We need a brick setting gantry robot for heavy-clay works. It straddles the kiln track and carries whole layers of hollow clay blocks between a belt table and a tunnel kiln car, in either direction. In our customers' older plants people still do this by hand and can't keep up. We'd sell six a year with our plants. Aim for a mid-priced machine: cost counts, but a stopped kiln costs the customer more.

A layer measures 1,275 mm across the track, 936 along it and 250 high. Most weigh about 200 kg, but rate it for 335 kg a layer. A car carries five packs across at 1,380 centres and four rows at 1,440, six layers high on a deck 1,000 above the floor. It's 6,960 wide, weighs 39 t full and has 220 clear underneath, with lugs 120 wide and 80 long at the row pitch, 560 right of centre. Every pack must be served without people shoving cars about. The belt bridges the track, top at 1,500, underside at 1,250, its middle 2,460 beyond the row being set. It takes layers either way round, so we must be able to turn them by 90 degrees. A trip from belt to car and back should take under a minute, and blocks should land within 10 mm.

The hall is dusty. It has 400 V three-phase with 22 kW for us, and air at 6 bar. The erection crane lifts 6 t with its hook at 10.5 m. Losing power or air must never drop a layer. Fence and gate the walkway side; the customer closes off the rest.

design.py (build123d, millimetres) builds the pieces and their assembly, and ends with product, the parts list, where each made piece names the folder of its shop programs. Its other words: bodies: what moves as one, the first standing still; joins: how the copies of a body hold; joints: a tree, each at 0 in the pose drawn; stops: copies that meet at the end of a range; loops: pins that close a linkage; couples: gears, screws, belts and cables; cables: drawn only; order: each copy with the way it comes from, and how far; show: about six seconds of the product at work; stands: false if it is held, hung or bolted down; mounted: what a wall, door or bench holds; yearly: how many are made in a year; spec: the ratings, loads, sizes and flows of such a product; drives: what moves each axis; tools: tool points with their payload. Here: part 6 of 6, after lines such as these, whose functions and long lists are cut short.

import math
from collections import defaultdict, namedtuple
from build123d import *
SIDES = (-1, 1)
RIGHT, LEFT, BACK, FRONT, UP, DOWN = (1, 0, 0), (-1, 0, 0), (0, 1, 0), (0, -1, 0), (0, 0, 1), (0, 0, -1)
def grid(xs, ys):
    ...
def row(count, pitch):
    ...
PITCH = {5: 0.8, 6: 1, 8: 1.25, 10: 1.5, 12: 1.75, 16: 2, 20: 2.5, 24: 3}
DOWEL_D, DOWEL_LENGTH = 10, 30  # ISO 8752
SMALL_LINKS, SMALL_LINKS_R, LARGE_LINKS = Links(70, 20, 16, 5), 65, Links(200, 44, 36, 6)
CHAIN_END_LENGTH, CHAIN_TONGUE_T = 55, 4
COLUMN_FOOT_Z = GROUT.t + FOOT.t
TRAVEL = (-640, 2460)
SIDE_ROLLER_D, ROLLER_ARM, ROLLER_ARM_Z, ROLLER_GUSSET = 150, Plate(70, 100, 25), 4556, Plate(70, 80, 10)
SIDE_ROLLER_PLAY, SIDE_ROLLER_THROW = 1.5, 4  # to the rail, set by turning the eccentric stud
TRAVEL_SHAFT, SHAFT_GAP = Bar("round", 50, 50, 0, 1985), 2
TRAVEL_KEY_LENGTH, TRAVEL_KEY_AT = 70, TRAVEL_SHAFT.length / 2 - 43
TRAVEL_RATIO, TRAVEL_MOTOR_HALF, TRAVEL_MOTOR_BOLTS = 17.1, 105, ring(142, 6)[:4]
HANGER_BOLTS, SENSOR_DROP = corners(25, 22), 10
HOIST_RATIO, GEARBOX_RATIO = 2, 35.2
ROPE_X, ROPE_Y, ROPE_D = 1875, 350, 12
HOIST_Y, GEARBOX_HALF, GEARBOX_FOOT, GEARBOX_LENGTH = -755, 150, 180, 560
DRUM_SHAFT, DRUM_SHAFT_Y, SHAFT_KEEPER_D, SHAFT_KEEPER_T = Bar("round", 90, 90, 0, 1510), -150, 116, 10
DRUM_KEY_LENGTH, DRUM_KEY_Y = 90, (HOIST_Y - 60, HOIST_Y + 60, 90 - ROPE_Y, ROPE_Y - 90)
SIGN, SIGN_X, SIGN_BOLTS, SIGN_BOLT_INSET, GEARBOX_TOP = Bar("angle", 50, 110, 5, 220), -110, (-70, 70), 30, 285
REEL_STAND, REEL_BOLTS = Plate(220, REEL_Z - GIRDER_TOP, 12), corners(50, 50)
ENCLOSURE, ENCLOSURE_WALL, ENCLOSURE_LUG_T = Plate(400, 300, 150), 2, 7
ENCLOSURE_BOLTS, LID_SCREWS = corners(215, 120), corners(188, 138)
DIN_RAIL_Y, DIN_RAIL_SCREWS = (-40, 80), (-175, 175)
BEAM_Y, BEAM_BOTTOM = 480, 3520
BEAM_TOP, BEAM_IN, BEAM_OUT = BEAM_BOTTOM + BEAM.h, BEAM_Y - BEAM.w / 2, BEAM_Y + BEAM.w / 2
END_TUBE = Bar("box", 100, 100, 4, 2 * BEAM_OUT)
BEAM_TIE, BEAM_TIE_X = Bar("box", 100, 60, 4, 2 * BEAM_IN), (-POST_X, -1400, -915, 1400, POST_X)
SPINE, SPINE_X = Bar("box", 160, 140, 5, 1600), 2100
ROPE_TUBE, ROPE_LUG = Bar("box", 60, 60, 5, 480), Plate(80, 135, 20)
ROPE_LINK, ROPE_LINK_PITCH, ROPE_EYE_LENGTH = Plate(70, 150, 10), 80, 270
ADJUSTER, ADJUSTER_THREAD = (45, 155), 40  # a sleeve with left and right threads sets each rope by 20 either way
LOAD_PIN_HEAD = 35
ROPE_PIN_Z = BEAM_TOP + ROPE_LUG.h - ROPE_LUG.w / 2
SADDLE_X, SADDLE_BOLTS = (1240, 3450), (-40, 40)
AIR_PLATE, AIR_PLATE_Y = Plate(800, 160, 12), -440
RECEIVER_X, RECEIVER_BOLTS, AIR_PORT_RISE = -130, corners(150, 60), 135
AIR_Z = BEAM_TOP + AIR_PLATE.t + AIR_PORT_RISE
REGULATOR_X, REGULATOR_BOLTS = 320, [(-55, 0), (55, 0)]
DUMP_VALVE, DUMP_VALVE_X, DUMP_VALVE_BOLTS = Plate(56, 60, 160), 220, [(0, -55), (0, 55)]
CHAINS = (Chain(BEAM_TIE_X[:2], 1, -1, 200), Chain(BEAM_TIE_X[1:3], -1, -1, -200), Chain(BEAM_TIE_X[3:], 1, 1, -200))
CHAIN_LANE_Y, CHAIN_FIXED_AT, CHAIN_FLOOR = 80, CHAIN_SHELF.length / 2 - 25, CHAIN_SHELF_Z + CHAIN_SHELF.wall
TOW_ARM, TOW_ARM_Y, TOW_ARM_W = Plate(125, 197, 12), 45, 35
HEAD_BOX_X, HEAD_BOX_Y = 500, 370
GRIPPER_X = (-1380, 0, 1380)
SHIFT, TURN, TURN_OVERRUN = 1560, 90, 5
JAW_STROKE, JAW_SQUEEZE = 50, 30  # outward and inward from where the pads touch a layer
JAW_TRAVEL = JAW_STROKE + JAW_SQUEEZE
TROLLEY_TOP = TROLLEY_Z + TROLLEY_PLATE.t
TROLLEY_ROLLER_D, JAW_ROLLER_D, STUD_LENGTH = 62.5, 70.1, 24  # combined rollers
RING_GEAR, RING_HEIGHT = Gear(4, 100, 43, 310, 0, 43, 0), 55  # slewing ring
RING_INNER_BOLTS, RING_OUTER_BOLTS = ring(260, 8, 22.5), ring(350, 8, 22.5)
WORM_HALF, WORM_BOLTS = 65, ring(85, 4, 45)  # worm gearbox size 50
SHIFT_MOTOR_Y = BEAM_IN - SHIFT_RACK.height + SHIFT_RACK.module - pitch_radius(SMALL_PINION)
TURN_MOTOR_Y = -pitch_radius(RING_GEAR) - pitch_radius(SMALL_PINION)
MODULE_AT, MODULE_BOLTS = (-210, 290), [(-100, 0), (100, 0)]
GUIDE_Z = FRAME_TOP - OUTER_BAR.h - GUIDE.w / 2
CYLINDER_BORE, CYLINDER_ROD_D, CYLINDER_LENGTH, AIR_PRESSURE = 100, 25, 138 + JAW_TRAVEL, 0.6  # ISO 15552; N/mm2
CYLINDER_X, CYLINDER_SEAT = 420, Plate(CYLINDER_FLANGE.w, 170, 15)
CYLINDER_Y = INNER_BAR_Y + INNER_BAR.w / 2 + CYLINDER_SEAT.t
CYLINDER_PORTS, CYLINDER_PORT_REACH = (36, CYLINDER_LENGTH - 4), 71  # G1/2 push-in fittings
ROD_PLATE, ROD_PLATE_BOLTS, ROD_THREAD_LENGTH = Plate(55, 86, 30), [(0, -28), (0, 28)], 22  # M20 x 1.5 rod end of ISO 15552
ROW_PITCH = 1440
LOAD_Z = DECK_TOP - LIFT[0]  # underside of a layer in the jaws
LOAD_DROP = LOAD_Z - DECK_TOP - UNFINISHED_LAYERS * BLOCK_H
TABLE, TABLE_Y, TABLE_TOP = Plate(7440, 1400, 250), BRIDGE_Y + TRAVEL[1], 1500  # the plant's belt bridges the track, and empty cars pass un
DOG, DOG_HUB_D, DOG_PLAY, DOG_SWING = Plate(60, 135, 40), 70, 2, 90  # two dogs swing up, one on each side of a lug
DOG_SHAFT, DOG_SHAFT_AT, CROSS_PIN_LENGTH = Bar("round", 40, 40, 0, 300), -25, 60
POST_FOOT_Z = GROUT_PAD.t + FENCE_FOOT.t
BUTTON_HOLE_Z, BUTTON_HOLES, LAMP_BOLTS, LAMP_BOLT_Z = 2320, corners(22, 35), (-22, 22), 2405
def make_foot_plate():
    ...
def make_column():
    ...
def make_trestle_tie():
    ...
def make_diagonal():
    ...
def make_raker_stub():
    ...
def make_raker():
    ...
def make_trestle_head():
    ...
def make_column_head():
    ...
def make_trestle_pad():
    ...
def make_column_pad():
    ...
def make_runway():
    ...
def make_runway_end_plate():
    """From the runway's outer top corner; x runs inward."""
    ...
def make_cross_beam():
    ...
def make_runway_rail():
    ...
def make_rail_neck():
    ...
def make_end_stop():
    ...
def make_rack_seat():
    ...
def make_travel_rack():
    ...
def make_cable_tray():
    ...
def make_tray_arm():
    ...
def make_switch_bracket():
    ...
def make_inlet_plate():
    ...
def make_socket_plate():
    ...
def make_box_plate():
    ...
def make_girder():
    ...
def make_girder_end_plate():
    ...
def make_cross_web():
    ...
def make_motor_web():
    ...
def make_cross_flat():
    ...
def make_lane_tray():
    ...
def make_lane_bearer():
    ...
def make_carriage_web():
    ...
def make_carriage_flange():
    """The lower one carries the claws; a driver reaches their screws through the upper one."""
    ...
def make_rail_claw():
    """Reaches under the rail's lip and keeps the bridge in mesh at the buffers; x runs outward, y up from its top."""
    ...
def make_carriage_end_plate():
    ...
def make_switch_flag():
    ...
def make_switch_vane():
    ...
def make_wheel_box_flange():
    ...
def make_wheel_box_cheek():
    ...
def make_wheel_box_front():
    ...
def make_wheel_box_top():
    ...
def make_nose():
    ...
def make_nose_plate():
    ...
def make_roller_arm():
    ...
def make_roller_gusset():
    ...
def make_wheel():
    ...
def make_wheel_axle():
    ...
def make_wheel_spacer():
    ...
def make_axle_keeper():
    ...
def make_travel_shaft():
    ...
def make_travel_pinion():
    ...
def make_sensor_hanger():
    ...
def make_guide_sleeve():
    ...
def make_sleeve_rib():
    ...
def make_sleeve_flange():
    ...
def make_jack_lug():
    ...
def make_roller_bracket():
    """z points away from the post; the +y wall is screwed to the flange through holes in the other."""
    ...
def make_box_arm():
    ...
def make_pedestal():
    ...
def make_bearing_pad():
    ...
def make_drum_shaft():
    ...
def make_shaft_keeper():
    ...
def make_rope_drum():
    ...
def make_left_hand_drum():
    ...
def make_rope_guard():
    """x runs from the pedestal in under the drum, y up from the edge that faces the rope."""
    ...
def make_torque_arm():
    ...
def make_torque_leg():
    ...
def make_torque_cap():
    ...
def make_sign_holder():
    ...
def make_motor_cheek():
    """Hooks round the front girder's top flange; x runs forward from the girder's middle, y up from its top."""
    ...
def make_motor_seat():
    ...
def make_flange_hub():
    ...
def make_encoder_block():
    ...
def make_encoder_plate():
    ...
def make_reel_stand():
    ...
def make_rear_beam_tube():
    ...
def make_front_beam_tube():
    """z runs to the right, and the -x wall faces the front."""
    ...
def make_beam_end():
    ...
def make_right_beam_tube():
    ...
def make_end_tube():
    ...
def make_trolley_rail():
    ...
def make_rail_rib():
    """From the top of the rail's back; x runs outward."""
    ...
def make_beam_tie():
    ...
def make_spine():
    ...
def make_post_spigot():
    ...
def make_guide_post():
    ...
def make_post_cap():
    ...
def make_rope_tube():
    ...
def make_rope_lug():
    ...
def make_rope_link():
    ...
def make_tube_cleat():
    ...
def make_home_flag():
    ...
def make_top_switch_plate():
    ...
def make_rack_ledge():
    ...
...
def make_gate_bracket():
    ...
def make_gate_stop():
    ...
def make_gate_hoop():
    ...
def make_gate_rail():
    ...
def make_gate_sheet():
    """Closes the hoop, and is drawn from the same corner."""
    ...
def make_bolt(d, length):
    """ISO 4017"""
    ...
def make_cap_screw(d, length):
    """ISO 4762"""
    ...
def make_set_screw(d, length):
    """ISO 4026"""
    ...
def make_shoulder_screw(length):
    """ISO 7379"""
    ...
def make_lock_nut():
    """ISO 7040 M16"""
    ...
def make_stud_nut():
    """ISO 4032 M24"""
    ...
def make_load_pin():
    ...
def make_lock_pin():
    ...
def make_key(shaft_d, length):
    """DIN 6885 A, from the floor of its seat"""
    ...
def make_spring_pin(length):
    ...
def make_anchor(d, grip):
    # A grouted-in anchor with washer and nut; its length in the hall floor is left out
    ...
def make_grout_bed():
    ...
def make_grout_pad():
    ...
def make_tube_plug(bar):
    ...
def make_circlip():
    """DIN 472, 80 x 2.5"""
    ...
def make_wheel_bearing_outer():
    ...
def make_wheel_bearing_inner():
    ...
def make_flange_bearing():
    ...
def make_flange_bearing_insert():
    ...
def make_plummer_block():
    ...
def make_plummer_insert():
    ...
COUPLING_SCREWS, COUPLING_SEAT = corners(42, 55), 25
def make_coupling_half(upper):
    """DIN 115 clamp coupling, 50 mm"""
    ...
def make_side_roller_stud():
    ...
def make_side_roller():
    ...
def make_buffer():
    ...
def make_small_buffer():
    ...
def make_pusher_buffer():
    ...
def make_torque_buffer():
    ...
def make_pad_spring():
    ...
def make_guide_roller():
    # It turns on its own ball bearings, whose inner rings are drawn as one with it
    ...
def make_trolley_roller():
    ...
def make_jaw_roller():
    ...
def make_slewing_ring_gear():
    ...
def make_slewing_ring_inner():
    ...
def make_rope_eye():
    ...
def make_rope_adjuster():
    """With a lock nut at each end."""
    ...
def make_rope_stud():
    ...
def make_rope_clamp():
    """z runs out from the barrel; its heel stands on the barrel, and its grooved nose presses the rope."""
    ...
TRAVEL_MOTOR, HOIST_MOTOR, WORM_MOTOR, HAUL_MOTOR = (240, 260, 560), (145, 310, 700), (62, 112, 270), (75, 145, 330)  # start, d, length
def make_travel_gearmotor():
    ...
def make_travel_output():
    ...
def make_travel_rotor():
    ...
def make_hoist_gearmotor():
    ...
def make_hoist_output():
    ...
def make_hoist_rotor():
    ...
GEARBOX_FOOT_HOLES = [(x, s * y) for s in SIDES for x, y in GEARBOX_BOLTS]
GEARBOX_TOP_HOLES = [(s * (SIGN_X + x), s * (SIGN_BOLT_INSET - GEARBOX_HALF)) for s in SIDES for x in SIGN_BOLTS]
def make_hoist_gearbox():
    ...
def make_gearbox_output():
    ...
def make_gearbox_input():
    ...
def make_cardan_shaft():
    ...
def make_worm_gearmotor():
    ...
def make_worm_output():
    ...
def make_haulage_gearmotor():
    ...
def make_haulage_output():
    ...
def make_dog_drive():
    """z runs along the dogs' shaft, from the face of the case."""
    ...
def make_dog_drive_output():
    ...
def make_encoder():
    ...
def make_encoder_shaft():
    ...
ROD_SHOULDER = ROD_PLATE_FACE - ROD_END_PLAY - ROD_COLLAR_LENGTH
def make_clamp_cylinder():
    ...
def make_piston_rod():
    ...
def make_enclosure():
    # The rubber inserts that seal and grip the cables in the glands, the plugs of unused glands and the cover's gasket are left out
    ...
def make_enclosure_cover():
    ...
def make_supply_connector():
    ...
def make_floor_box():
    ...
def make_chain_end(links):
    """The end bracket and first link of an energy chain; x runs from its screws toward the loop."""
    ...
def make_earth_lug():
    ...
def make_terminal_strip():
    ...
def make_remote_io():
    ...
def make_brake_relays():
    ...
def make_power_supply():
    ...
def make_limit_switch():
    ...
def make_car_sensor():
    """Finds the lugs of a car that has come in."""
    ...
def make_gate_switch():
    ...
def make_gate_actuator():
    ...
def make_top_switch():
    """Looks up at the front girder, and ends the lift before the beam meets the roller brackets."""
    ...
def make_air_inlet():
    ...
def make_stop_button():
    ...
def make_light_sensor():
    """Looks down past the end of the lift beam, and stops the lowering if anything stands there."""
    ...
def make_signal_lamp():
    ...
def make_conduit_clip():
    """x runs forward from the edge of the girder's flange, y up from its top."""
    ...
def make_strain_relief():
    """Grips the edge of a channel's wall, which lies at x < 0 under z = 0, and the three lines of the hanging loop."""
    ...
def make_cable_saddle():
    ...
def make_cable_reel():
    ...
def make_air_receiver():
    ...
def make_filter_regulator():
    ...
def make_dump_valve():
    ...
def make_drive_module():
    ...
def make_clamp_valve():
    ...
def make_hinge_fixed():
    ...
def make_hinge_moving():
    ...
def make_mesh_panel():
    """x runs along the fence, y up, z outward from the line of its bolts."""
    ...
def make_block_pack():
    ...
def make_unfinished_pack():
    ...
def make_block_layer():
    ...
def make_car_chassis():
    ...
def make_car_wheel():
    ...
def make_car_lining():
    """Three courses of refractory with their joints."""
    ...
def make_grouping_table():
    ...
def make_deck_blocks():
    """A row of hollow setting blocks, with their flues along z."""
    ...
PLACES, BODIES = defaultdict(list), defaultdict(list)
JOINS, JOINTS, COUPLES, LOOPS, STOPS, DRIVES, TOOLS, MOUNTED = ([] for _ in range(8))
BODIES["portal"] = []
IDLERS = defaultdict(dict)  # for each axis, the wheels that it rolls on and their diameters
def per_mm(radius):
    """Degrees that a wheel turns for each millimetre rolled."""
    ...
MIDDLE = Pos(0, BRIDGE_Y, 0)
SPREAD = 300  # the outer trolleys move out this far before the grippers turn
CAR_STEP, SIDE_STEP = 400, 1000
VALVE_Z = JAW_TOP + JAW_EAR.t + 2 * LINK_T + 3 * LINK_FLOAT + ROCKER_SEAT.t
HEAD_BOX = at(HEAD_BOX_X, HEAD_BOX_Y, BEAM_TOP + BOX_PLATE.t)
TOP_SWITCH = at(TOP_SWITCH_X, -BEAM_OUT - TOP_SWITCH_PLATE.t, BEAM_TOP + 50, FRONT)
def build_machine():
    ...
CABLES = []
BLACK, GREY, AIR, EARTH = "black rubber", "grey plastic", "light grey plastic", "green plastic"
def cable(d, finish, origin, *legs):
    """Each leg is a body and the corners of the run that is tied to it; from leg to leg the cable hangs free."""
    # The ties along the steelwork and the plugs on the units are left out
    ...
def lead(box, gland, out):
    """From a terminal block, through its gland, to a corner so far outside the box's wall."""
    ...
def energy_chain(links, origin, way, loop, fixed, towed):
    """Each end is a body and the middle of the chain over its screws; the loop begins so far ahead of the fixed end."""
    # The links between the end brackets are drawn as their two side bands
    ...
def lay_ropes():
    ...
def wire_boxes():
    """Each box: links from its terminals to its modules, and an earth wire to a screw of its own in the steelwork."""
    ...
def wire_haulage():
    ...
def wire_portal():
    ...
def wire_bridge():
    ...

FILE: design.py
def wire_lift_beam():
    for ends in ((REGULATOR_X - 30, DUMP_VALVE_X + DUMP_VALVE.w / 2), (DUMP_VALVE_X - DUMP_VALVE.w / 2, RECEIVER_X + 280)):
        cable(12, AIR, MIDDLE, ("lift beam", *[(x, AIR_PLATE_Y, AIR_Z) for x in ends]))
    start = lead(HEAD_BOX, 10, 470)
    cable(5, BLACK, MIDDLE, ("lift beam", *start, (DUMP_VALVE_X, *start[1][1:]), (DUMP_VALVE_X, AIR_PLATE_Y + DUMP_VALVE.h / 2, start[1][2])))
    for (s, end), gland in zip(grid(SIDES, SIDES), (9, 8, 14, 15)):
        start, y, z, turn_x = lead(HEAD_BOX, gland, 60 - 5 * end), end * (BEAM_IN + 20), BEAM_TOP + 3, s * (SPINE_X - SPINE.length / 2 - 20)
        _, near, high = start[1]
        cable(5, BLACK, MIDDLE, ("lift beam", *start, (HEAD_BOX_X + s * 300, near, high), (HEAD_BOX_X + s * 450, near, z), (turn_x, near, z), (turn_x, y, z),
                                 (s * (ROPE_X - 250), y, z), (s * (ROPE_X - 130), y, ROPE_PIN_Z), (s * ROPE_X, y, ROPE_PIN_Z),
                                 (s * ROPE_X, end * (ROPE_Y + ROPE_LUG.t / 2 + ROPE_LINK.t + LOAD_PIN_HEAD), ROPE_PIN_Z)))
    start, (x, y, z), saddle_z = lead(HEAD_BOX, 7, 400), TOP_SWITCH.position, BEAM_TOP + 22
    over_the_tubes = [(ROPE_X + u, -BEAM_Y, saddle_z + rise) for u, rise in ((-200, 0), (-120, 42), (120, 42), (200, 0))]
    cable(5, BLACK, MIDDLE, ("lift beam", *start, (SADDLE_X[0] - 250, -BEAM_Y, saddle_z), *over_the_tubes,
                             (SADDLE_X[1] + 90, -BEAM_Y, saddle_z), (SADDLE_X[1] + 90, y - 20, BEAM_TOP), (x + 90, y - 20, BEAM_TOP), (x + 60, y - 20, z), (x + 20, y - 20, z)))
    feed, deck, motor_z = BEAM_TOP - BEAM_TIE.h - 8, TROLLEY_TOP + 43, TROLLEY_TOP + WORM_HALF
    module_x, module_y, valve_top = MODULE_AT[0], MODULE_AT[1] - 55, VALVE_Z + 100
    for n, (x, chain) in enumerate(zip(GRIPPER_X, CHAINS), 1):
        trolley, gripper, origin, way = f"trolley {n}", f"gripper {n}", MIDDLE * Pos(x, 0, 0), chain.way
        fixed_x, ahead, aside = sum(chain.ties) / 2 - way * CHAIN_FIXED_AT - x, SHIFT / 2 + 2 * CHAIN_END_LENGTH, TOW_ARM_Y + TOW_ARM.w + 10
        low, high = (z + SMALL_LINKS.h / 2 for z in (CHAIN_FLOOR, TROLLEY_TOP + TOW_ARM.h))
        energy_chain(SMALL_LINKS, origin, (way, 0, 0), ahead, ("lift beam", (fixed_x, chain.lane * CHAIN_LANE_Y, low)), (trolley, (chain.arm_x, chain.lane * CHAIN_LANE_Y, high)))

        def through_the_chain(k):
            """Down between the shelves, along one of them to the loop, and back over the tow arm to the trolley's deck; k counts the lines outward."""
            feed_y, y = chain.lane * 10 * k, chain.lane * (CHAIN_LANE_Y + row(3, 13)[k])
            drop, loop, behind = fixed_x - way * (130 + 60 * k), fixed_x + way * ahead, chain.arm_x - way * (80 - 15 * k)
            return ([(drop, feed_y, feed), (drop, feed_y, low), (drop + way * 80, y, low), (loop, y, low)],
                    [(loop, y, high), (behind, y, high), (behind, chain.lane * aside, deck - 10 * (k == 2))])

        for gland, k in zip((2 + n, 10 + n), (2, 1)[::chain.lane]):
            fixed, towed = through_the_chain(k)
            y, z, plug_x = fixed[0][1], towed[-1][2], module_x - 70 + 15 * k
            start = [(u - x, v, w) for u, v, w in lead(HEAD_BOX, gland, HEAD_BOX_Y - ENCLOSURE.h / 2 - y)]
            towed += [corner for corner in ((plug_x, aside, z), (plug_x, module_y, z)) if corner not in towed]
            cable(8, BLACK, origin, ("lift beam", *start, (start[1][0], y, feed), *fixed), (trolley, *towed))
        tank_x = RECEIVER_X + row(3, 100)[n - 1] - x
        fixed, towed = through_the_chain(0)
        cable(10, BLACK, origin, ("lift beam", (tank_x, AIR_PLATE_Y + 80, AIR_Z), (tank_x, 0, AIR_Z), (tank_x, 0, feed), *fixed),
              (trolley, *towed, (towed[-1][0], 0, deck), (0, 0, deck), (0, 0, TROLLEY_TOP)), (gripper, (0, 0, valve_top + 10), (0, 0, valve_top)))
        box_x, reach = WORM_MOTOR[0] + 0.3 * WORM_MOTOR[2], 50 + 0.78 * WORM_MOTOR[1]
        cable(9, BLACK, origin, (trolley, (module_x + 70, module_y, motor_z), (module_x + 70, 160, motor_z), (box_x, 160, motor_z), (box_x, SHIFT_MOTOR_Y - reach, motor_z)))
        u, y, z, rise_y = module_x + 45, TURN_MOTOR_Y - reach + 14, TROLLEY_TOP + 18, TURN_MOTOR_Y + 45
        cable(9, BLACK, origin, (trolley, (u, module_y, z), (u, rise_y, z), (u, rise_y, motor_z + 80), (u, y, motor_z + 80), (u, y, motor_z + 0.28 * WORM_MOTOR[1])))
        z = TROLLEY_TOP + 28
        cable(5, BLACK, origin, (trolley, (module_x, module_y, z), (module_x, 0, z), (-14, 0, z), (-14, 0, TROLLEY_TOP)), (gripper, (-14, 0, valve_top + 10), (-14, 0, valve_top)))
        for (s, end), (k, port) in grid(grid(SIDES, SIDES), list(enumerate(CYLINDER_PORTS))):
            y, z, out, port_y = end * (27 - 18 * k), valve_top - 20, s * (CYLINDER_X + CYLINDER_PORT_REACH + 40 + 15 * k), end * (CYLINDER_Y + port)
            cable(8, BLACK, origin, (gripper, (s * 50, y, z), (out, y, z), (out, port_y, GUIDE_Z), (s * (CYLINDER_X + CYLINDER_PORT_REACH), port_y, GUIDE_Z)))


# ================================================================ The product
S355, C45, ZINC = "structural steel S355", "steel C45", "zinc steel"
BLUE, RED, LIGHT_RED, BRIGHT_RED = "#3a9cb2 paint", "#a8321f paint", "#c8574c paint", "#d0301a paint"
LIGHT_GREY, MOTOR_GREY, CLAY = "#b8bab6 paint", "#5c6870 paint", "#b86a28 paint"
TRAVEL_UNIT = f"helical-bevel gearbox motor 4 kW 400 V, IEC 132, ratio {TRAVEL_RATIO}, hollow shaft 50, with brake and multi-turn absolute encoder"
HOIST_UNIT = f"bevel gearbox motor 15 kW 400 V, IEC 160, ratio {HOIST_RATIO}, two output ends, with 200 N m brake and encoder"
LEFT_GEARBOX_UNIT, RIGHT_GEARBOX_UNIT = (f"shaft-mounted helical-bevel gearbox 8000 N m, ratio {GEARBOX_RATIO}, hollow shaft 90, {hand}-hand, with 200 N m spring brake"
                                         for hand in ("left", "right"))
WORM_UNIT = "worm gear motor 0.25 kW 400 V, size 50, ratio 40, with brake and multi-turn absolute encoder"
HAUL_UNIT = "helical-bevel gear motor 1.1 kW 400 V, ratio 75, with brake and multi-turn absolute encoder"
DOG_UNIT = "self-locking worm gear motor 24 V 40 W, 10 N m, with two end switches"
ENCODER_UNIT = "SIL 2 multi-turn absolute encoder 58, 24 V, with bellows coupling"
CYLINDER_UNIT = f"ISO 15552 air cylinder {CYLINDER_BORE} x {JAW_TRAVEL} with rear flange, short rod thread and G1/2 fittings"
RING_UNIT = "sealed slewing ring bearing, external gear module 4, 100 teeth"
PLUMMER_UNIT = "plummer block SNL 520 with spherical roller bearing 22220 K, adapter sleeve H 320 and lip seals, for a 90 mm shaft"
FLANGE_UNIT = "flange bearing UKFL 211 with adapter sleeve H 2311, for a 50 mm shaft"
WHEEL_BEARING_UNIT = "sealed spherical roller bearing BS2-2208-2RS, 40 x 80 x 28"
SIDE_ROLLER_UNIT = "track roller 150 x 35 on eccentric M24 stud"
ROPE_END_UNIT = "rigging screw M20 with eye and lock nuts, swaged on 12 mm wire rope, 100 kN"
STANDARDS = {"Bolt": "ISO4017", "Cap screw": "ISO4762", "Set screw": "ISO4026"}


def made(material, finish, *names):
    return {name: {"folder": name.lower().replace(" ", "_"), "material": material, "finish": finish} for name in names}


def bought(name, finish, grams, threads=None, **more):
    return {"bought": name, "finish": finish, "grams": grams, **({"threads": threads} if threads else {}), **more}


def level(points, z):
    return [(x, y, z) for x, y in points]


def tapped(d, points, along, depth):
    return [{"male": False, "d": d, "pitch": PITCH[d], "from": p, "to": [a + depth * b for a, b in zip(p, along)]} for p in points]


def gearbox_threads():
    return tapped(16, level(GEARBOX_FOOT_HOLES, -GEARBOX_FOOT), UP, 28) + tapped(8, level(GEARBOX_TOP_HOLES, GEARBOX_TOP), DOWN, 18)


def stud(d, start, end, pitch=None, y=0):
    return [{"male": True, "d": d, "pitch": pitch or PITCH[d], "from": [0, y, start], "to": [0, y, end]}]


def rigging_thread(male, start, end):
    return [{"male": male, "d": 20, "pitch": PITCH[20], "from": [0, start, 0], "to": [0, end, 0]}]


def each(joint, value):
    return {f"{joint} {n}": value for n in (1, 2, 3)}


def move(seconds, *axes):
    values = {joint: value for axis in axes for joint, value in axis.items()}
    rolled = {wheel: round(values[axis] * per_mm(d / 2), 1) for axis in IDLERS if axis in values for wheel, d in IDLERS[axis].items()}
    return {"move": {**values, **rolled}, "seconds": seconds}


def copies(name, piece):
    return [place * piece for place in PLACES[name]]


ORDER = build_machine()
lay_ropes()
wire_haulage()
wire_portal()
wire_bridge()
wire_lift_beam()
wire_boxes()

if __name__ == "__main__":
    assembly = Compound(children=[
        *copies("Foot plate", make_foot_plate()),  # Foot plate
        *copies("Column", make_column()),  # Column
        *copies("Trestle tie", make_trestle_tie()),  # Trestle tie
        *copies("Diagonal", make_diagonal()),  # Diagonal

        *copies("Raker stub", make_raker_stub()),  # Raker stub
        *copies("Raker", make_raker()),  # Raker
        *copies("Trestle head", make_trestle_head()),  # Trestle head
        *copies("Column head", make_column_head()),  # Column head
        *copies("Trestle pad", make_trestle_pad()),  # Trestle pad
        *copies("Column pad", make_column_pad()),  # Column pad
        *copies("Runway", make_runway()),  # Runway
        *copies("Runway end plate", make_runway_end_plate()),  # Runway end plate
        *copies("Cross beam", make_cross_beam()),  # Cross beam
        *copies("Runway rail", make_runway_rail()),  # Runway rail
        *copies("Rail neck", make_rail_neck()),  # Rail neck
        *copies("End stop", make_end_stop()),  # End stop
        *copies("Rack seat", make_rack_seat()),  # Rack seat
        *copies("Cable tray", make_cable_tray()),  # Cable tray
        *copies("Tray arm", make_tray_arm()),  # Tray arm
        *copies("Switch bracket", make_switch_bracket()),  # Switch bracket
        *copies("Inlet plate", make_inlet_plate()),  # Inlet plate
        *copies("Socket plate", make_socket_plate()),  # Socket plate
        *copies("Sleeper", make_sleeper()),  # Sleeper
        *copies("Haulage bed", make_haulage_bed()),  # Haulage bed
        *copies("Haulage beam", make_haulage_beam()),  # Haulage beam
        *copies("Haulage rail", make_haulage_rail()),  # Haulage rail
        *copies("Rack pad", make_rack_pad()),  # Rack pad
        *copies("Rack cover", make_rack_cover()),  # Rack cover
        *copies("Pinion hood", make_pinion_hood()),  # Pinion hood
        *copies("Pusher stop", make_pusher_stop()),  # Pusher stop
        *copies("Pusher dog", make_pusher_dog()),  # Pusher dog
        *copies("Girder end plate", make_girder_end_plate()),  # Girder end plate
        *copies("Cross web", make_cross_web()),  # Cross web
        *copies("Motor web", make_motor_web()),  # Motor web
        *copies("Cross flat", make_cross_flat()),  # Cross flat
        *copies("Lane tray", make_lane_tray()),  # Lane tray
        *copies("Lane bearer", make_lane_bearer()),  # Lane bearer
        *copies("Carriage web", make_carriage_web()),  # Carriage web
        *copies("Carriage flange", make_carriage_flange()),  # Carriage flange
        *copies("Rail claw", make_rail_claw()),  # Rail claw
        *copies("Carriage end plate", make_carriage_end_plate()),  # Carriage end plate
        *copies("Switch flag", make_switch_flag()),  # Switch flag
        *copies("Switch vane", make_switch_vane()),  # Switch vane
        *copies("Wheel box flange", make_wheel_box_flange()),  # Wheel box flange
        *copies("Wheel box cheek", make_wheel_box_cheek()),  # Wheel box cheek
        *copies("Wheel box front", make_wheel_box_front()),  # Wheel box front
        *copies("Wheel box top", make_wheel_box_top()),  # Wheel box top
        *copies("Nose", make_nose()),  # Nose
        *copies("Nose plate", make_nose_plate()),  # Nose plate
        *copies("Roller arm", make_roller_arm()),  # Roller arm
        *copies("Roller gusset", make_roller_gusset()),  # Roller gusset
        *copies("Sensor hanger", make_sensor_hanger()),  # Sensor hanger
        *copies("Guide sleeve", make_guide_sleeve()),  # Guide sleeve
        *copies("Sleeve rib", make_sleeve_rib()),  # Sleeve rib
        *copies("Sleeve flange", make_sleeve_flange()),  # Sleeve flange
        *copies("Jack lug", make_jack_lug()),  # Jack lug
        *copies("Box arm", make_box_arm()),  # Box arm
        *copies("Pedestal", make_pedestal()),  # Pedestal
        *copies("Bearing pad", make_bearing_pad()),  # Bearing pad
        *copies("Rope guard", make_rope_guard()),  # Rope guard
        *copies("Torque arm", make_torque_arm()),  # Torque arm
        *copies("Torque leg", make_torque_leg()),  # Torque leg
        *copies("Torque cap", make_torque_cap()),  # Torque cap
        *copies("Sign holder", make_sign_holder()),  # Sign holder
        *copies("Motor cheek", make_motor_cheek()),  # Motor cheek
        *copies("Motor seat", make_motor_seat()),  # Motor seat
        *copies("Encoder block", make_encoder_block()),  # Encoder block
        *copies("Encoder plate", make_encoder_plate()),  # Encoder plate
        *copies("Reel stand", make_reel_stand()),  # Reel stand
        *copies("Guide post", make_guide_post()),  # Guide post
        *copies("Post cap", make_post_cap()),  # Post cap
        *copies("Rear beam tube", make_rear_beam_tube()),  # Rear beam tube
        *copies("Front beam tube", make_front_beam_tube()),  # Front beam tube
        *copies("Beam end", make_beam_end()),  # Beam end
        *copies("Right beam tube", make_right_beam_tube()),  # Right beam tube
        *copies("End tube", make_end_tube()),  # End tube
        *copies("Rail rib", make_rail_rib()),  # Rail rib
        *copies("Beam tie", make_beam_tie()),  # Beam tie
        *copies("Spine", make_spine()),  # Spine
        *copies("Post spigot", make_post_spigot()),  # Post spigot
        *copies("Rope tube", make_rope_tube()),  # Rope tube
        *copies("Rope lug", make_rope_lug()),  # Rope lug
        *copies("Tube cleat", make_tube_cleat()),  # Tube cleat
        *copies("Home flag", make_home_flag()),  # Home flag
        *copies("Top switch plate", make_top_switch_plate()),  # Top switch plate
        *copies("Rack ledge", make_rack_ledge()),  # Rack ledge
        *copies("Mast foot", make_mast_foot()),  # Mast foot
        *copies("Cable horn", make_cable_horn()),  # Cable horn
        *copies("Air plate", make_air_plate()),  # Air plate
        *copies("Chain hanger", make_chain_hanger()),  # Chain hanger
        *copies("Chain shelf", make_chain_shelf()),  # Chain shelf
        *copies("Tow arm", make_tow_arm()),  # Tow arm
        *copies("Trolley plate", make_trolley_plate()),  # Trolley plate
        *copies("Trolley tube", make_trolley_tube()),  # Trolley tube
        *copies("Buffer bar", make_buffer_bar()),  # Buffer bar
        *copies("Turn stop", make_turn_stop()),  # Turn stop
        *copies("Roller carrier", make_roller_carrier()),  # Roller carrier
        *copies("Turntable", make_turntable()),  # Turntable
        *copies("Turn lug", make_turn_lug()),  # Turn lug
        *copies("Outer bar", make_outer_bar()),  # Outer bar
        *copies("Inner bar", make_inner_bar()),  # Inner bar
        *copies("Jaw guide", make_jaw_guide()),  # Jaw guide
        *copies("Sensor tab", make_sensor_tab()),  # Sensor tab
        *copies("Cylinder seat", make_cylinder_seat()),  # Cylinder seat
        *copies("Rocker seat", make_rocker_seat()),  # Rocker seat
        *copies("Jaw beam", make_jaw_beam()),  # Jaw beam
        *copies("Jaw runner", make_jaw_runner()),  # Jaw runner
        *copies("Jaw lug", make_jaw_lug()),  # Jaw lug
        *copies("Jaw ear", make_jaw_ear()),  # Jaw ear
        *copies("Finger plate", make_finger_plate()),  # Finger plate
        *copies("Fence foot", make_fence_foot()),  # Fence foot
        *copies("Gate post", make_gate_post()),  # Gate post
        *copies("Fence post", make_fence_post()),  # Fence post
        *copies("Gate stile", make_gate_stile()),  # Gate stile
        *copies("Gate bracket", make_gate_bracket()),  # Gate bracket
        *copies("Gate stop", make_gate_stop()),  # Gate stop
        *copies("Gate hoop", make_gate_hoop()),  # Gate hoop
        *copies("Gate rail", make_gate_rail()),  # Gate rail
        *copies("Gate sheet", make_gate_sheet()),  # Gate sheet
        *copies("Box plate", make_box_plate()),  # Box plate
        *copies("Roller bracket", make_roller_bracket()),  # Roller bracket
        *copies("Rope link", make_rope_link()),  # Rope link
        *copies("Axle keeper", make_axle_keeper()),  # Axle keeper
        *copies("Shaft keeper", make_shaft_keeper()),  # Shaft keeper
        *copies("Rocker", make_rocker()),  # Rocker
        *copies("Jaw link", make_jaw_link()),  # Jaw link
        *copies("Rod plate", make_rod_plate()),  # Rod plate
        *copies("Pad backing", make_pad_backing()),  # Pad backing
        *copies("Fence end post", make_fence_end_post()),  # Fence end post
        *copies("Dog carriage", make_dog_carriage()),  # Dog carriage
        *copies("Dog cheek", make_dog_cheek()),  # Dog cheek
        *copies("Dog tow arm", make_dog_tow_arm()),  # Dog tow arm
        *copies("Dog shaft", make_dog_shaft()),  # Dog shaft
        *copies("Floor rail", make_floor_rail()),  # Floor rail
        *copies("Travel shaft", make_travel_shaft()),  # Travel shaft
        *copies("Drum shaft", make_drum_shaft()),  # Drum shaft
        *copies("Wheel axle", make_wheel_axle()),  # Wheel axle
        *copies("Wheel spacer", make_wheel_spacer()),  # Wheel spacer
        *copies("Rope drum", make_rope_drum()),  # Rope drum
        *copies("Left hand drum", make_left_hand_drum()),  # Left hand drum
        *copies("Flange hub", make_flange_hub()),  # Flange hub
        *copies("Pivot bush", make_pivot_bush()),  # Pivot bush
        *copies("Rod collar", make_rod_collar()),  # Rod collar
        *copies("Rod seat", make_rod_seat()),  # Rod seat
        *copies("Haulage rack", make_haulage_rack()),  # Haulage rack
        *copies("Wheel", make_wheel()),  # Wheel
        *copies("Travel pinion", make_travel_pinion()),  # Travel pinion
        *copies("Small pinion", make_small_pinion()),  # Small pinion
        *copies("Haulage pinion", make_haulage_pinion()),  # Haulage pinion
        *copies("Cable mast", make_cable_mast()),  # Cable mast
        *copies("Grip pad", make_grip_pad()),  # Grip pad
        *copies("Girder", make_girder()),  # Girder
        *copies("Travel rack", make_travel_rack()),  # Travel rack
        *copies("Shift rack", make_shift_rack()),  # Shift rack
        *copies("Trolley rail", make_trolley_rail()),  # Trolley rail
        *copies("Travel gearmotor", make_travel_gearmotor()),  # Travel gearmotor
        *copies("Travel output", make_travel_output()),  # Travel output
        *copies("Travel rotor", make_travel_rotor()),  # Travel rotor
        *copies("Hoist gearmotor", make_hoist_gearmotor()),  # Hoist gearmotor
        *copies("Hoist output", make_hoist_output()),  # Hoist output
        *copies("Hoist rotor", make_hoist_rotor()),  # Hoist rotor
        *copies("Left gearbox", make_hoist_gearbox()),  # Left gearbox
        *copies("Left gearbox output", make_gearbox_output()),  # Left gearbox output
        *copies("Left gearbox input", make_gearbox_input()),  # Left gearbox input
        *copies("Right gearbox", make_hoist_gearbox()),  # Right gearbox
        *copies("Right gearbox output", make_gearbox_output()),  # Right gearbox output
        *copies("Right gearbox input", make_gearbox_input()),  # Right gearbox input
        *copies("Cardan shaft", make_cardan_shaft()),  # Cardan shaft
        *copies("Worm gearmotor", make_worm_gearmotor()),  # Worm gearmotor
        *copies("Worm output", make_worm_output()),  # Worm output
        *copies("Haulage gearmotor", make_haulage_gearmotor()),  # Haulage gearmotor
        *copies("Haulage output", make_haulage_output()),  # Haulage output
        *copies("Dog drive", make_dog_drive()),  # Dog drive
        *copies("Dog drive output", make_dog_drive_output()),  # Dog drive output
        *copies("Encoder", make_encoder()),  # Encoder
        *copies("Encoder shaft", make_encoder_shaft()),  # Encoder shaft
        *copies("Clamp cylinder", make_clamp_cylinder()),  # Clamp cylinder
        *copies("Piston rod", make_piston_rod()),  # Piston rod
        *copies("Slewing ring gear", make_slewing_ring_gear()),  # Slewing ring gear
        *copies("Slewing ring inner", make_slewing_ring_inner()),  # Slewing ring inner
        *copies("Wheel bearing outer", make_wheel_bearing_outer()),  # Wheel bearing outer
        *copies("Wheel bearing inner", make_wheel_bearing_inner()),  # Wheel bearing inner
        *copies("Flange bearing", make_flange_bearing()),  # Flange bearing
        *copies("Flange bearing insert", make_flange_bearing_insert()),  # Flange bearing insert
        *copies("Plummer block", make_plummer_block()),  # Plummer block
        *copies("Plummer insert", make_plummer_insert()),  # Plummer insert
        *copies("Coupling top", make_coupling_half(True)),  # Coupling top
        *copies("Coupling bottom", make_coupling_half(False)),  # Coupling bottom
        *copies("Side roller stud", make_side_roller_stud()),  # Side roller stud
        *copies("Side roller", make_side_roller()),  # Side roller
        *copies("Guide roller", make_guide_roller()),  # Guide roller
        *copies("Trolley roller", make_trolley_roller()),  # Trolley roller
        *copies("Jaw roller", make_jaw_roller()),  # Jaw roller
        *copies("Buffer", make_buffer()),  # Buffer
        *copies("Small buffer", make_small_buffer()),  # Small buffer
        *copies("Pusher buffer", make_pusher_buffer()),  # Pusher buffer
        *copies("Torque buffer", make_torque_buffer()),  # Torque buffer
        *copies("Pad spring", make_pad_spring()),  # Pad spring
        *copies("Rope eye", make_rope_eye()),  # Rope eye
        *copies("Rope adjuster", make_rope_adjuster()),  # Rope adjuster
        *copies("Rope stud", make_rope_stud()),  # Rope stud
        *copies("Rope clamp", make_rope_clamp()),  # Rope clamp
        *copies("Load pin", make_load_pin()),  # Load pin
        *copies("Lock pin", make_lock_pin()),  # Lock pin
        *copies("Enclosure", make_enclosure()),  # Enclosure
        *copies("Enclosure cover", make_enclosure_cover()),  # Enclosure cover
        *copies("Supply connector", make_supply_connector()),  # Supply connector
        *copies("Floor box", make_floor_box()),  # Floor box
        *copies("Small chain end", make_chain_end(SMALL_LINKS)),  # Small chain end
        *copies("Large chain end", make_chain_end(LARGE_LINKS)),  # Large chain end
        *copies("Earth lug", make_earth_lug()),  # Earth lug
        *copies("Terminal strip", make_terminal_strip()),  # Terminal strip
        *copies("Remote IO", make_remote_io()),  # Remote IO
        *copies("Brake relays", make_brake_relays()),  # Brake relays
        *copies("Power supply", make_power_supply()),  # Power supply
        *copies("Limit switch", make_limit_switch()),  # Limit switch
        *copies("Car sensor", make_car_sensor()),  # Car sensor
        *copies("Gate switch", make_gate_switch()),  # Gate switch
        *copies("Gate actuator", make_gate_actuator()),  # Gate actuator
        *copies("Top switch", make_top_switch()),  # Top switch
        *copies("Air inlet", make_air_inlet()),  # Air inlet
        *copies("Stop button", make_stop_button()),  # Stop button
        *copies("Light sensor", make_light_sensor()),  # Light sensor
        *copies("Signal lamp", make_signal_lamp()),  # Signal lamp
        *copies("Drive module", make_drive_module()),  # Drive module
        *copies("Clamp valve", make_clamp_valve()),  # Clamp valve
        *copies("Cable reel", make_cable_reel()),  # Cable reel
        *copies("Air receiver", make_air_receiver()),  # Air receiver
        *copies("Filter regulator", make_filter_regulator()),  # Filter regulator
        *copies("Dump valve", make_dump_valve()),  # Dump valve
        *copies("Strain relief", make_strain_relief()),  # Strain relief
        *copies("Conduit clip", make_conduit_clip()),  # Conduit clip
        *copies("Cable saddle", make_cable_saddle()),  # Cable saddle
        *copies("Hinge fixed", make_hinge_fixed()),  # Hinge fixed
        *copies("Hinge moving", make_hinge_moving()),  # Hinge moving
        *copies("Mesh panel", make_mesh_panel()),  # Mesh panel
        *copies("Plug 100", make_tube_plug(END_TUBE)),  # Plug 100
        *copies("Plug 60", make_tube_plug(ROPE_TUBE)),  # Plug 60
        *copies("Grout bed", make_grout_bed()),  # Grout bed
        *copies("Grout pad", make_grout_pad()),  # Grout pad
        *copies("Anchor M24", make_anchor(24, COLUMN_FOOT_Z)),  # Anchor M24
        *copies("Anchor M12", make_anchor(12, POST_FOOT_Z)),  # Anchor M12
        *copies("Key 14x9x70", make_key(TRAVEL_SHAFT.w, TRAVEL_KEY_LENGTH)),  # Key 14x9x70
        *copies("Key 25x14x90", make_key(DRUM_SHAFT.w, DRUM_KEY_LENGTH)),  # Key 25x14x90
        *copies("Spring pin 10x30", make_spring_pin(DOWEL_LENGTH)),  # Spring pin 10x30
        *copies("Spring pin 10x60", make_spring_pin(CROSS_PIN_LENGTH)),  # Spring pin 10x60
        *copies("Circlip", make_circlip()),  # Circlip
        *copies("Shoulder screw 20x100", make_shoulder_screw(100)),  # Shoulder screw 20x100
        *copies("Shoulder screw 20x40", make_shoulder_screw(40)),  # Shoulder screw 20x40
        *copies("Lock nut", make_lock_nut()),  # Lock nut
        *copies("Stud nut", make_stud_nut()),  # Stud nut
        *copies("Grouping table", make_grouping_table()),  # Grouping table
        *copies("Car chassis", make_car_chassis()),  # Car chassis
        *copies("Car wheel", make_car_wheel()),  # Car wheel
        *copies("Car lining", make_car_lining()),  # Car lining
        *copies("Deck blocks", make_deck_blocks()),  # Deck blocks
        *copies("Block pack", make_block_pack()),  # Block pack
        *copies("Unfinished pack", make_unfinished_pack()),  # Unfinished pack
        *copies("Block layer", make_block_layer()),  # Block layer
        *copies("Bolt M5x12", make_bolt(5, 12)),  # Bolt M5x12
        *copies("Bolt M5x16", make_bolt(5, 16)),  # Bolt M5x16
        *copies("Bolt M6x12", make_bolt(6, 12)),  # Bolt M6x12
        *copies("Bolt M6x16", make_bolt(6, 16)),  # Bolt M6x16
        *copies("Bolt M8x12", make_bolt(8, 12)),  # Bolt M8x12
        *copies("Bolt M8x16", make_bolt(8, 16)),  # Bolt M8x16
        *copies("Bolt M8x35", make_bolt(8, 35)),  # Bolt M8x35
        *copies("Bolt M10x20", make_bolt(10, 20)),  # Bolt M10x20
        *copies("Bolt M10x25", make_bolt(10, 25)),  # Bolt M10x25
        *copies("Bolt M10x30", make_bolt(10, 30)),  # Bolt M10x30
        *copies("Bolt M16x30", make_bolt(16, 30)),  # Bolt M16x30
        *copies("Bolt M16x40", make_bolt(16, 40)),  # Bolt M16x40
        *copies("Bolt M16x45", make_bolt(16, 45)),  # Bolt M16x45
        *copies("Bolt M16x55", make_bolt(16, 55)),  # Bolt M16x55
        *copies("Bolt M16x110", make_bolt(16, 110)),  # Bolt M16x110
        *copies("Bolt M20x30", make_bolt(20, 30)),  # Bolt M20x30
        *copies("Bolt M20x40", make_bolt(20, 40)),  # Bolt M20x40
        *copies("Bolt M20x50", make_bolt(20, 50)),  # Bolt M20x50
        *copies("Bolt M24x65", make_bolt(24, 65)),  # Bolt M24x65
        *copies("Cap screw M5x8", make_cap_screw(5, 8)),  # Cap screw M5x8
        *copies("Cap screw M5x12", make_cap_screw(5, 12)),  # Cap screw M5x12
        *copies("Cap screw M5x16", make_cap_screw(5, 16)),  # Cap screw M5x16
        *copies("Cap screw M6x12", make_cap_screw(6, 12)),  # Cap screw M6x12
        *copies("Cap screw M8x16", make_cap_screw(8, 16)),  # Cap screw M8x16
        *copies("Cap screw M8x20", make_cap_screw(8, 20)),  # Cap screw M8x20
        *copies("Cap screw M8x25", make_cap_screw(8, 25)),  # Cap screw M8x25
        *copies("Cap screw M10x25", make_cap_screw(10, 25)),  # Cap screw M10x25
        *copies("Cap screw M10x30", make_cap_screw(10, 30)),  # Cap screw M10x30
        *copies("Cap screw M10x55", make_cap_screw(10, 55)),  # Cap screw M10x55
        *copies("Cap screw M12x20", make_cap_screw(12, 20)),  # Cap screw M12x20
        *copies("Cap screw M12x30", make_cap_screw(12, 30)),  # Cap screw M12x30
        *copies("Cap screw M12x35", make_cap_screw(12, 35)),  # Cap screw M12x35
        *copies("Cap screw M12x50", make_cap_screw(12, 50)),  # Cap screw M12x50
        *copies("Cap screw M12x70", make_cap_screw(12, 70)),  # Cap screw M12x70
        *copies("Cap screw M12x80", make_cap_screw(12, 80)),  # Cap screw M12x80
        *copies("Set screw M6x8", make_set_screw(6, 8)),  # Set screw M6x8
        *copies("Set screw M8x10", make_set_screw(8, 10)),  # Set screw M8x10
        *copies("Set screw M10x12", make_set_screw(10, 12)),  # Set screw M10x12
    ])

product = {
    "name": "Gantry brick setting robot",
    "yearly": 6,
    "pieces": {
        **made(S355, BLUE, "Foot plate", "Column", "Trestle tie", "Diagonal", "Raker stub", "Raker", "Trestle head", "Column head", "Trestle pad",
               "Column pad", "Runway", "Runway end plate", "Cross beam", "Runway rail", "Rail neck", "End stop", "Rack seat", "Cable tray", "Tray arm",
               "Switch bracket", "Inlet plate", "Socket plate", "Sleeper", "Haulage bed", "Haulage beam", "Haulage rail", "Rack pad", "Rack cover",
               "Pinion hood", "Pusher stop", "Pusher dog"),
        **made(S355, RED, "Girder end plate", "Cross web", "Motor web", "Cross flat", "Lane tray", "Lane bearer", "Carriage web", "Carriage flange",
               "Rail claw", "Carriage end plate", "Switch flag", "Switch vane", "Wheel box flange", "Wheel box cheek", "Wheel box front",
               "Wheel box top", "Nose", "Nose plate", "Roller arm", "Roller gusset", "Sensor hanger", "Guide sleeve", "Sleeve rib", "Sleeve flange",
               "Jack lug", "Box arm", "Pedestal", "Bearing pad", "Rope guard", "Torque arm", "Torque leg", "Torque cap", "Sign holder", "Motor cheek",
               "Motor seat", "Encoder block", "Encoder plate", "Reel stand", "Guide post", "Post cap"),
        **made(S355, LIGHT_RED, "Rear beam tube", "Front beam tube", "Beam end", "Right beam tube", "End tube", "Rail rib",
               "Beam tie", "Spine", "Post spigot", "Rope tube", "Rope lug", "Tube cleat", "Home flag", "Top switch plate", "Rack ledge", "Mast foot",
               "Cable horn", "Air plate", "Chain hanger", "Chain shelf", "Tow arm", "Trolley plate", "Trolley tube", "Buffer bar", "Turn stop",
               "Roller carrier", "Turntable", "Turn lug", "Outer bar", "Inner bar", "Jaw guide", "Sensor tab", "Cylinder seat", "Rocker seat",
               "Jaw beam", "Jaw runner", "Jaw lug", "Jaw ear", "Finger plate"),
        **made(S355, BRIGHT_RED, "Fence foot", "Gate post", "Fence post", "Gate stile", "Gate bracket", "Gate stop", "Gate hoop", "Gate rail", "Gate sheet"),
        **made(S355, LIGHT_GREY, "Box plate"),
        **made(S355, ZINC, "Roller bracket", "Rope link", "Axle keeper", "Shaft keeper", "Rocker", "Jaw link", "Rod plate", "Pad backing", "Fence end post"),
        **made(S355, "steel", "Dog carriage", "Dog cheek", "Dog tow arm"),
        **made(C45, "steel", "Floor rail", "Travel shaft", "Drum shaft", "Dog shaft", "Wheel axle", "Wheel spacer", "Rope drum", "Left hand drum",
               "Flange hub", "Pivot bush", "Rod collar", "Haulage rack"),
        **made("phosphor bronze", "phosphor bronze", "Rod seat"),
        **made("alloy steel 42CrMo4", "steel", "Wheel", "Travel pinion", "Small pinion", "Haulage pinion"),
        **made("aluminium 6063-T6", "aluminium", "Cable mast"),
        **made("rubber NR", "black rubber", "Grip pad"),
        "Girder": bought("rolled beam HEB 280 x 7500, EN 10365, cut to length", RED, 773000, material=S355),
        "Travel rack": bought("induction-hardened rack, module 5, 50 x 50, two segments of 108 teeth", "steel", 59000, material=C45),
        "Shift rack": bought("induction-hardened rack, module 4, 40 x 40, three segments of 160 teeth", "steel", 67000, material=C45),
        "Trolley rail": bought("calibrated guide profile 86.5 x 36 for combined rollers 62.5, cut to length", LIGHT_RED, 70000, material=S355),
        "Travel gearmotor": bought(TRAVEL_UNIT, MOTOR_GREY, 84000, tapped(12, [(TRAVEL_MOTOR_HALF, y, z) for y, z in TRAVEL_MOTOR_BOLTS], LEFT, 25)),
        "Travel output": bought(TRAVEL_UNIT, "steel", 8000),
        "Travel rotor": bought(TRAVEL_UNIT, "steel", 18000),
        "Hoist gearmotor": bought(HOIST_UNIT, MOTOR_GREY, 140000),
        "Hoist output": bought(HOIST_UNIT, "steel", 10000),
        "Hoist rotor": bought(HOIST_UNIT, "steel", 40000),
        "Left gearbox": bought(LEFT_GEARBOX_UNIT, MOTOR_GREY, 200000, gearbox_threads()),
        "Left gearbox output": bought(LEFT_GEARBOX_UNIT, "steel", 50000),
        "Left gearbox input": bought(LEFT_GEARBOX_UNIT, "steel", 10000),
        "Right gearbox": bought(RIGHT_GEARBOX_UNIT, MOTOR_GREY, 200000, gearbox_threads()),
        "Right gearbox output": bought(RIGHT_GEARBOX_UNIT, "steel", 50000),
        "Right gearbox input": bought(RIGHT_GEARBOX_UNIT, "steel", 10000),
        "Cardan shaft": bought("cardan shaft 1290 mm, 400 N m, flanges 125", "black paint", 13000),
        "Worm gearmotor": bought(WORM_UNIT, MOTOR_GREY, 9000, tapped(8, level(WORM_BOLTS, WORM_HALF), DOWN, 18) + tapped(8, level(WORM_BOLTS, -WORM_HALF), UP, 18)),
        "Worm output": bought(WORM_UNIT, "steel", 1800),
        "Haulage gearmotor": bought(HAUL_UNIT, MOTOR_GREY, 30000),
        "Haulage output": bought(HAUL_UNIT, "steel", 5000),
        "Dog drive": bought(DOG_UNIT, MOTOR_GREY, 1800),
        "Dog drive output": bought(DOG_UNIT, "steel", 900),
        "Encoder": bought(ENCODER_UNIT, "aluminium", 350),
        "Encoder shaft": bought(ENCODER_UNIT, "steel", 80, stud(10, -13, -28)),
        "Clamp cylinder": bought(CYLINDER_UNIT, "aluminium", 6000),
        "Piston rod": bought(CYLINDER_UNIT, "chrome", 1300, stud(20, ROD_SHOULDER, ROD_SHOULDER + ROD_THREAD_LENGTH, 1.5)),
        "Slewing ring gear": bought(RING_UNIT, "blackened steel", 14000, tapped(12, level(RING_OUTER_BOLTS, 0), UP, 25)),
        "Slewing ring inner": bought(RING_UNIT, "blackened steel", 13000, tapped(12, level(RING_INNER_BOLTS, RING_HEIGHT), DOWN, 25)),
        "Wheel bearing outer": bought(WHEEL_BEARING_UNIT, "steel", 240),
        "Wheel bearing inner": bought(WHEEL_BEARING_UNIT, "steel", 330),
        "Flange bearing": bought(FLANGE_UNIT, MOTOR_GREY, 2300),
        "Flange bearing insert": bought(FLANGE_UNIT, "steel", 1100),
        "Plummer block": bought(PLUMMER_UNIT, MOTOR_GREY, 17600),
        "Plummer insert": bought(PLUMMER_UNIT, "steel", 6500),
        "Coupling top": bought("DIN 115 clamp coupling 50, keyed half", "black paint", 4500),
        "Coupling bottom": bought("DIN 115 clamp coupling 50, tapped half", "black paint", 4500, tapped(12, [(x, -0.5, z) for x, z in COUPLING_SCREWS], FRONT, 31)),
        "Side roller stud": bought(SIDE_ROLLER_UNIT, "steel", 2400, stud(24, 0, 2 * ROLLER_ARM.t, y=SIDE_ROLLER_THROW)),
        "Side roller": bought(SIDE_ROLLER_UNIT, "blackened steel", 3200),
        "Guide roller": bought("polyurethane guide wheel 125 x 80 with sealed ball bearings", "#8a3a2a plastic", 2800),
        "Trolley roller": bought("adjustable combined roller bearing 62.5 on M20 stud", "steel", 550, stud(20, 0, -STUD_LENGTH)),
        "Jaw roller": bought("adjustable combined roller bearing 70.1 on M24 stud", "steel", 800, stud(24, 0, -STUD_LENGTH)),
        "Buffer": bought("crane buffer 125 x 125 with M16 stud", "black rubber", 1300, stud(16, 0, -20)),
        "Small buffer": bought("rubber buffer 40 x 30 with M10 stud", "black rubber", 70, stud(10, 0, -20)),
        "Pusher buffer": bought("cellular crane buffer 80 x 80 with M12 stud", "black rubber", 400, stud(12, 0, -20)),
        "Torque buffer": bought("torque arm buffer 56 x 20, rubber between bonded steel washers", "black rubber", 130),
        "Pad spring": bought("cellular polyurethane spring block 300 x 160 x 40, 300 N/mm", "#d9c58c plastic", 700, material="foam"),
        "Rope eye": bought(ROPE_END_UNIT, ZINC, 450, rigging_thread(True, ADJUSTER[0] - 10, ADJUSTER[0] + ADJUSTER_THREAD)),
        "Rope adjuster": bought(ROPE_END_UNIT, ZINC, 400, rigging_thread(False, *ADJUSTER)),
        "Rope stud": bought(ROPE_END_UNIT, ZINC, 500, rigging_thread(True, ADJUSTER[1] + 10, ADJUSTER[1] - ADJUSTER_THREAD)),
        "Rope clamp": bought("drum clamp for 12 mm wire rope", ZINC, 110),
        "Load pin": bought("load pin 20 x 40, 30 kN, 24 V, M16, with M12 plug", "steel", 260, stud(16, -40, -62)),
        "Lock pin": bought("locking pin 30 x 320 of 42CrMo4, quenched and tempered, with T handle", "blackened steel", 2200),
        "Enclosure": bought("IP66 enclosure 400 x 300 x 150 with sixteen cable glands", LIGHT_GREY, 5000,
                            tapped(5, level(LID_SCREWS, ENCLOSURE.t), DOWN, 15) + tapped(5, level(grid(DIN_RAIL_SCREWS, DIN_RAIL_Y), 15), DOWN, 13)),
        "Enclosure cover": bought("enclosure cover 400 x 300 with gasket", LIGHT_GREY, 1500),
        "Supply connector": bought("IP66 connector housing with six keyed sockets, 690 V 63 A", "aluminium", 2500),
        "Floor box": bought("IP66 junction box with terminals, three cable glands and two keyed sockets, 400 V 16 A", LIGHT_GREY, 600),
        "Small chain end": bought("end bracket of energy chain 70 x 20, bend radius 65", "black plastic", 55),
        "Large chain end": bought("end bracket of energy chain 200 x 44, bend radius 300", "black plastic", 270),
        "Earth lug": bought("earth ring terminal 10 mm2, M6", "steel", 4),
        "Terminal strip": bought("29 terminal blocks 800 V, 76 A for motors and three-deck for signals, with earth terminals, on 35 mm rail", "grey plastic", 1100),
        "Remote IO": bought("remote I/O station 24 V with fail-safe inputs and outputs, on 35 mm rail", "dark grey plastic", 1200),
        "Brake relays": bought("six brake contactors with 24 V coils and mirror contacts, and rectifiers 400 V 3 A, on 35 mm rail", "dark grey plastic", 2300),
        "Power supply": bought("power supply 400 V to 24 V DC 10 A with circuit breaker, on 35 mm rail", "aluminium", 1500),
        "Limit switch": bought("inductive safety switch 40 x 40 with turnable head, range 15 mm, 24 V, M12 plug", "light grey plastic", 200),
        "Car sensor": bought("inductive sensor M30, range 40 mm, 24 V, M12 plug, on its foot", "#e0701c plastic", 200),
        "Gate switch": bought("coded safety switch, 24 V, M12 plug", "dark grey plastic", 90),
        "Gate actuator": bought("coded actuator for the gate's safety sensor", "dark grey plastic", 20),
        "Top switch": bought("laser distance switch, range 4 m, 24 V, M12 plug", "light grey plastic", 200),
        "Air inlet": bought("lockable shut-off and vent valve G1/2, 10 bar", "aluminium", 250),
        "Stop button": bought("emergency stop station, two NC contacts, 24 V", "red plastic", 200),
        "Light sensor": bought("laser distance sensor, range 6 m, 24 V, M12 plug", "dark grey plastic", 250, tapped(8, level(HANGER_BOLTS, 0), UP, 15)),
        "Signal lamp": bought("LED signal tower 40 mm, 24 V 3 W, on its stem", "white plastic", 300, tapped(5, [(x, 0, 0) for x in LAMP_BOLTS], BACK, 12)),
        "Drive module": bought("IP65 two-axis inverter 400 V 2 x 0.37 kW with brake outputs and safe torque off", "dark grey paint", 2500),
        "Clamp valve": bought("5/3 solenoid valve 24 V 2 W, exhausted in the middle, on manifold, with pilot check valves and pressure switch", "aluminium", 1300),
        "Cable reel": bought("spring cable reel 400 with slip rings, 12 x 1.5 mm2", "white paint", 18000, tapped(10, level(REEL_BOLTS, 0), UP, 20)),
        "Air receiver": bought("air receiver 10 l, 16 bar", LIGHT_GREY, 6500),
        "Filter regulator": bought("filter regulator G1/2 with gauge", "aluminium", 900),
        "Dump valve": bought("two-channel safety exhaust valve G1/2 with soft start, 24 V 4 W", "aluminium", 1500),
        "Strain relief": bought("strain relief clamp for three cables, clips on a 4 mm edge", "black plastic", 60),
        "Conduit clip": bought("girder clip for 22 mm cable", ZINC, 80),
        "Cable saddle": bought("cable saddle 12", ZINC, 150),
        "Hinge fixed": bought("steel spring hinge 100, 60 kg a pair", ZINC, 170),
        "Hinge moving": bought("steel spring hinge 100, 60 kg a pair", ZINC, 170),
        "Mesh panel": bought("welded mesh guard panel 2380 x 2020, 25 x 200", "#c9cfd2 paint", 40000),
        "Plug 100": bought("ribbed tube plug 100 x 100", "black plastic", 65, material="LDPE"),
        "Plug 60": bought("ribbed tube plug 60 x 60", "black plastic", 25, material="LDPE"),
        "Grout bed": bought("resin grout bed", "#b9b4a4 paint", 17000),
        "Grout pad": bought("resin grout pad", "#b9b4a4 paint", 200),
        "Anchor M24": bought("floor anchor M24 with nut and washer", ZINC, 500),
        "Anchor M12": bought("floor anchor M12 with nut and washer", ZINC, 50),
        "Key 14x9x70": bought("DIN 6885 A key 14 x 9 x 70", "steel", 66),
        "Key 25x14x90": bought("DIN 6885 A key 25 x 14 x 90", "steel", 230),
        "Spring pin 10x30": bought("ISO 8752 spring pin 10 x 30", "blackened steel", 12),
        "Spring pin 10x60": bought("ISO 8752 spring pin 10 x 60", "blackened steel", 24),
        "Circlip": bought("DIN 472 circlip 80 x 2.5", "blackened steel", 25),
        "Shoulder screw 20x100": bought("ISO 7379 shoulder screw 20 x 100, M16", ZINC, 350, stud(16, -100, -122)),
        "Shoulder screw 20x40": bought("ISO 7379 shoulder screw 20 x 40, M16", ZINC, 200, stud(16, -40, -62)),
        "Lock nut": {"bought": "ISO7040 M16"},
        "Stud nut": {"bought": "ISO4032 M24"},
        "Grouping table": bought("the plant's grouping belt conveyor", BLUE, 1500000, prop=True),
        "Car chassis": bought("tunnel kiln car", "#c58a35 paint", 3000000, prop=True),
        "Car wheel": bought("tunnel kiln car", "#4a2c22 paint", 55000, prop=True),
        "Car lining": bought("tunnel kiln car", "#a8884e paint", 8000000, prop=True),
        "Deck blocks": bought("tunnel kiln car", "#dcae74 paint", 800000, prop=True),
        "Block pack": bought("pack of 72 clay blocks", CLAY, 1220000, prop=True),
        "Unfinished pack": bought("pack of 48 clay blocks", CLAY, 815000, prop=True),
        "Block layer": bought("layer of 12 clay blocks", CLAY, 204000, prop=True),
        **{name: {"bought": name.replace(kind, standard), "finish": ZINC} for kind, standard in STANDARDS.items() for name in PLACES if name.startswith(kind + " M")},
    },
    "bodies": BODIES,
    "joins": JOINS,
    "joints": JOINTS,
    "stops": STOPS,
    "loops": LOOPS,
    "couples": COUPLES,
    "drives": DRIVES,
    "tools": TOOLS,

    # Supply: the plant's cabinet (left out) has the lockable main switch, the safety controller, and a breaker for each 400 V 3~ rail: hoist inverter 40 A,
    #   travel inverter 16 A, haulage inverter 6 A, mains for brakes and trolleys 10 A. Its cables plug into the supply connector on the left front column,
    #   whose tails go into the base box: hoist 22 mm, travel 16, mains 12, motor encoders 12, field bus 8, safety circuits 12.
    #   24 V DC 10 A comes from the base box's power supply and its breaker; plant air at 6 bar comes to the lockable inlet valve.
    #   Every power cable has an earth core, and each box earths its steelwork by a wire and a screw of its own.
    # Hoist motor (29 A, 39 A peak), its encoder and brake: hoist inverter, 22 mm hybrid 4G10, power box, clips on the front girder.
    # Travel motor (8.5 A, 16 A peak), its encoder and brake: travel inverter, 18 mm hybrid 8G2.5 with the mains, power box, 16 mm hybrid.
    #   The control lets it run only while the hoist stands.
    # Brakes: the power box has three pairs of contactors, each pair in series, for the hoist motor's brake, the two gearbox brakes (8 mm each) and the
    #   travel brake. Their coils and mirror contacts go by an 8 mm cable to fail-safe outputs and inputs in the control box. A gearbox brake holds
    #   its side alone: 200 N m against 115.
    # Shift and turn motors (0.8 A, 1.6 A peak), absolute encoders and brakes: the trolley's two-axis inverter, 9 mm hybrids; fed by two 8 mm cables from
    #   the head box, which has mains (16 mm) and 24 V with bus (12 mm) through the hanging loop. The safe-torque-off pairs come from fail-safe outputs
    #   in the control box: 12 mm to the reel's slip rings, 12 mm from its drum to the head box. The turn axes are zeroed against their buffers.
    # Clamp valve (2 W) and its pressure switch: outputs and input of the trolley's inverter, 5 mm through the slewing ring. Dump valve (4 W, 5 mm):
    #   fail-safe outputs in the head box; it shuts off the air and empties the receiver. Without current or air, the check valves keep the jaws as they are.
    # Haulage: two cables from the cabinet come up through the floor to the floor box's sockets. Motor (2.6 A), encoder and brake: haulage inverter,
    #   9 mm hybrid. Dog drive (24 V, 1.7 A, 4 A peak) and its end switches: reversing output of the cabinet, 8 mm. Car sensor: its input, 5 mm.
    # Two drum encoders (8 mm) and two laser sensors (5 mm): I/O in the control box, fed by the 14 mm cable. The encoders give both ends of the lift,
    #   overspeed, and any difference between the sides. Top switch and four load pins (5 mm): I/O in the head box; a slack or overloaded rope stops the hoist.
    # Two travel switches (6 mm): the safety controller, which allows only creeping toward the buffers while the vane covers one.
    # Two stop buttons, two gate switches and the lamp (8 mm, then 5 mm): the same controller, which cuts every inverter's torque and the dog drive's supply,
    #   and drops every brake and the dump valve.
    # Motor fans sit on the motors' own shafts.
    "cables": CABLES,
    "order": ORDER,
    "show": [
        move(0.4, each("clamp", JAW_STROKE)),
        move(0.7, {"lift": -LOAD_DROP}, each("layer", LOAD_DROP)),
        move(0.4, each("clamp", 0)),
        move(0.7, {"lift": 0, "dogs": DOG_SWING}),
        move(1.4, {"travel": TRAVEL[1], "car index": -ROW_PITCH, "shift 1": -SPREAD, "shift 3": SPREAD}),
        move(1.1, each("turn", TURN), {"shift 1": SIDE_STEP - SPREAD, "shift 2": SIDE_STEP, "shift 3": SIDE_STEP + SPREAD, "dogs": 0}),
        move(1, {"lift": TABLE_TOP - LOAD_Z, "car index": CAR_STEP - ROW_PITCH, "car": CAR_STEP - DOG_PLAY}),
        move(0.4, each("clamp", JAW_STROKE)),
        move(0.6, {"lift": TABLE_TOP - LOAD_Z + LOAD_DROP}, each("layer", 0)),
    ],
    "stands": False,
    "mounted": MOUNTED,
    # Mass: an estimate, 10.9 t for the machine and 1.2 t for fence, gate, grout, floor rails and haulage unit.
    "spec": {"grams": 12100000, "volts": 400, "watts": 22000},
}
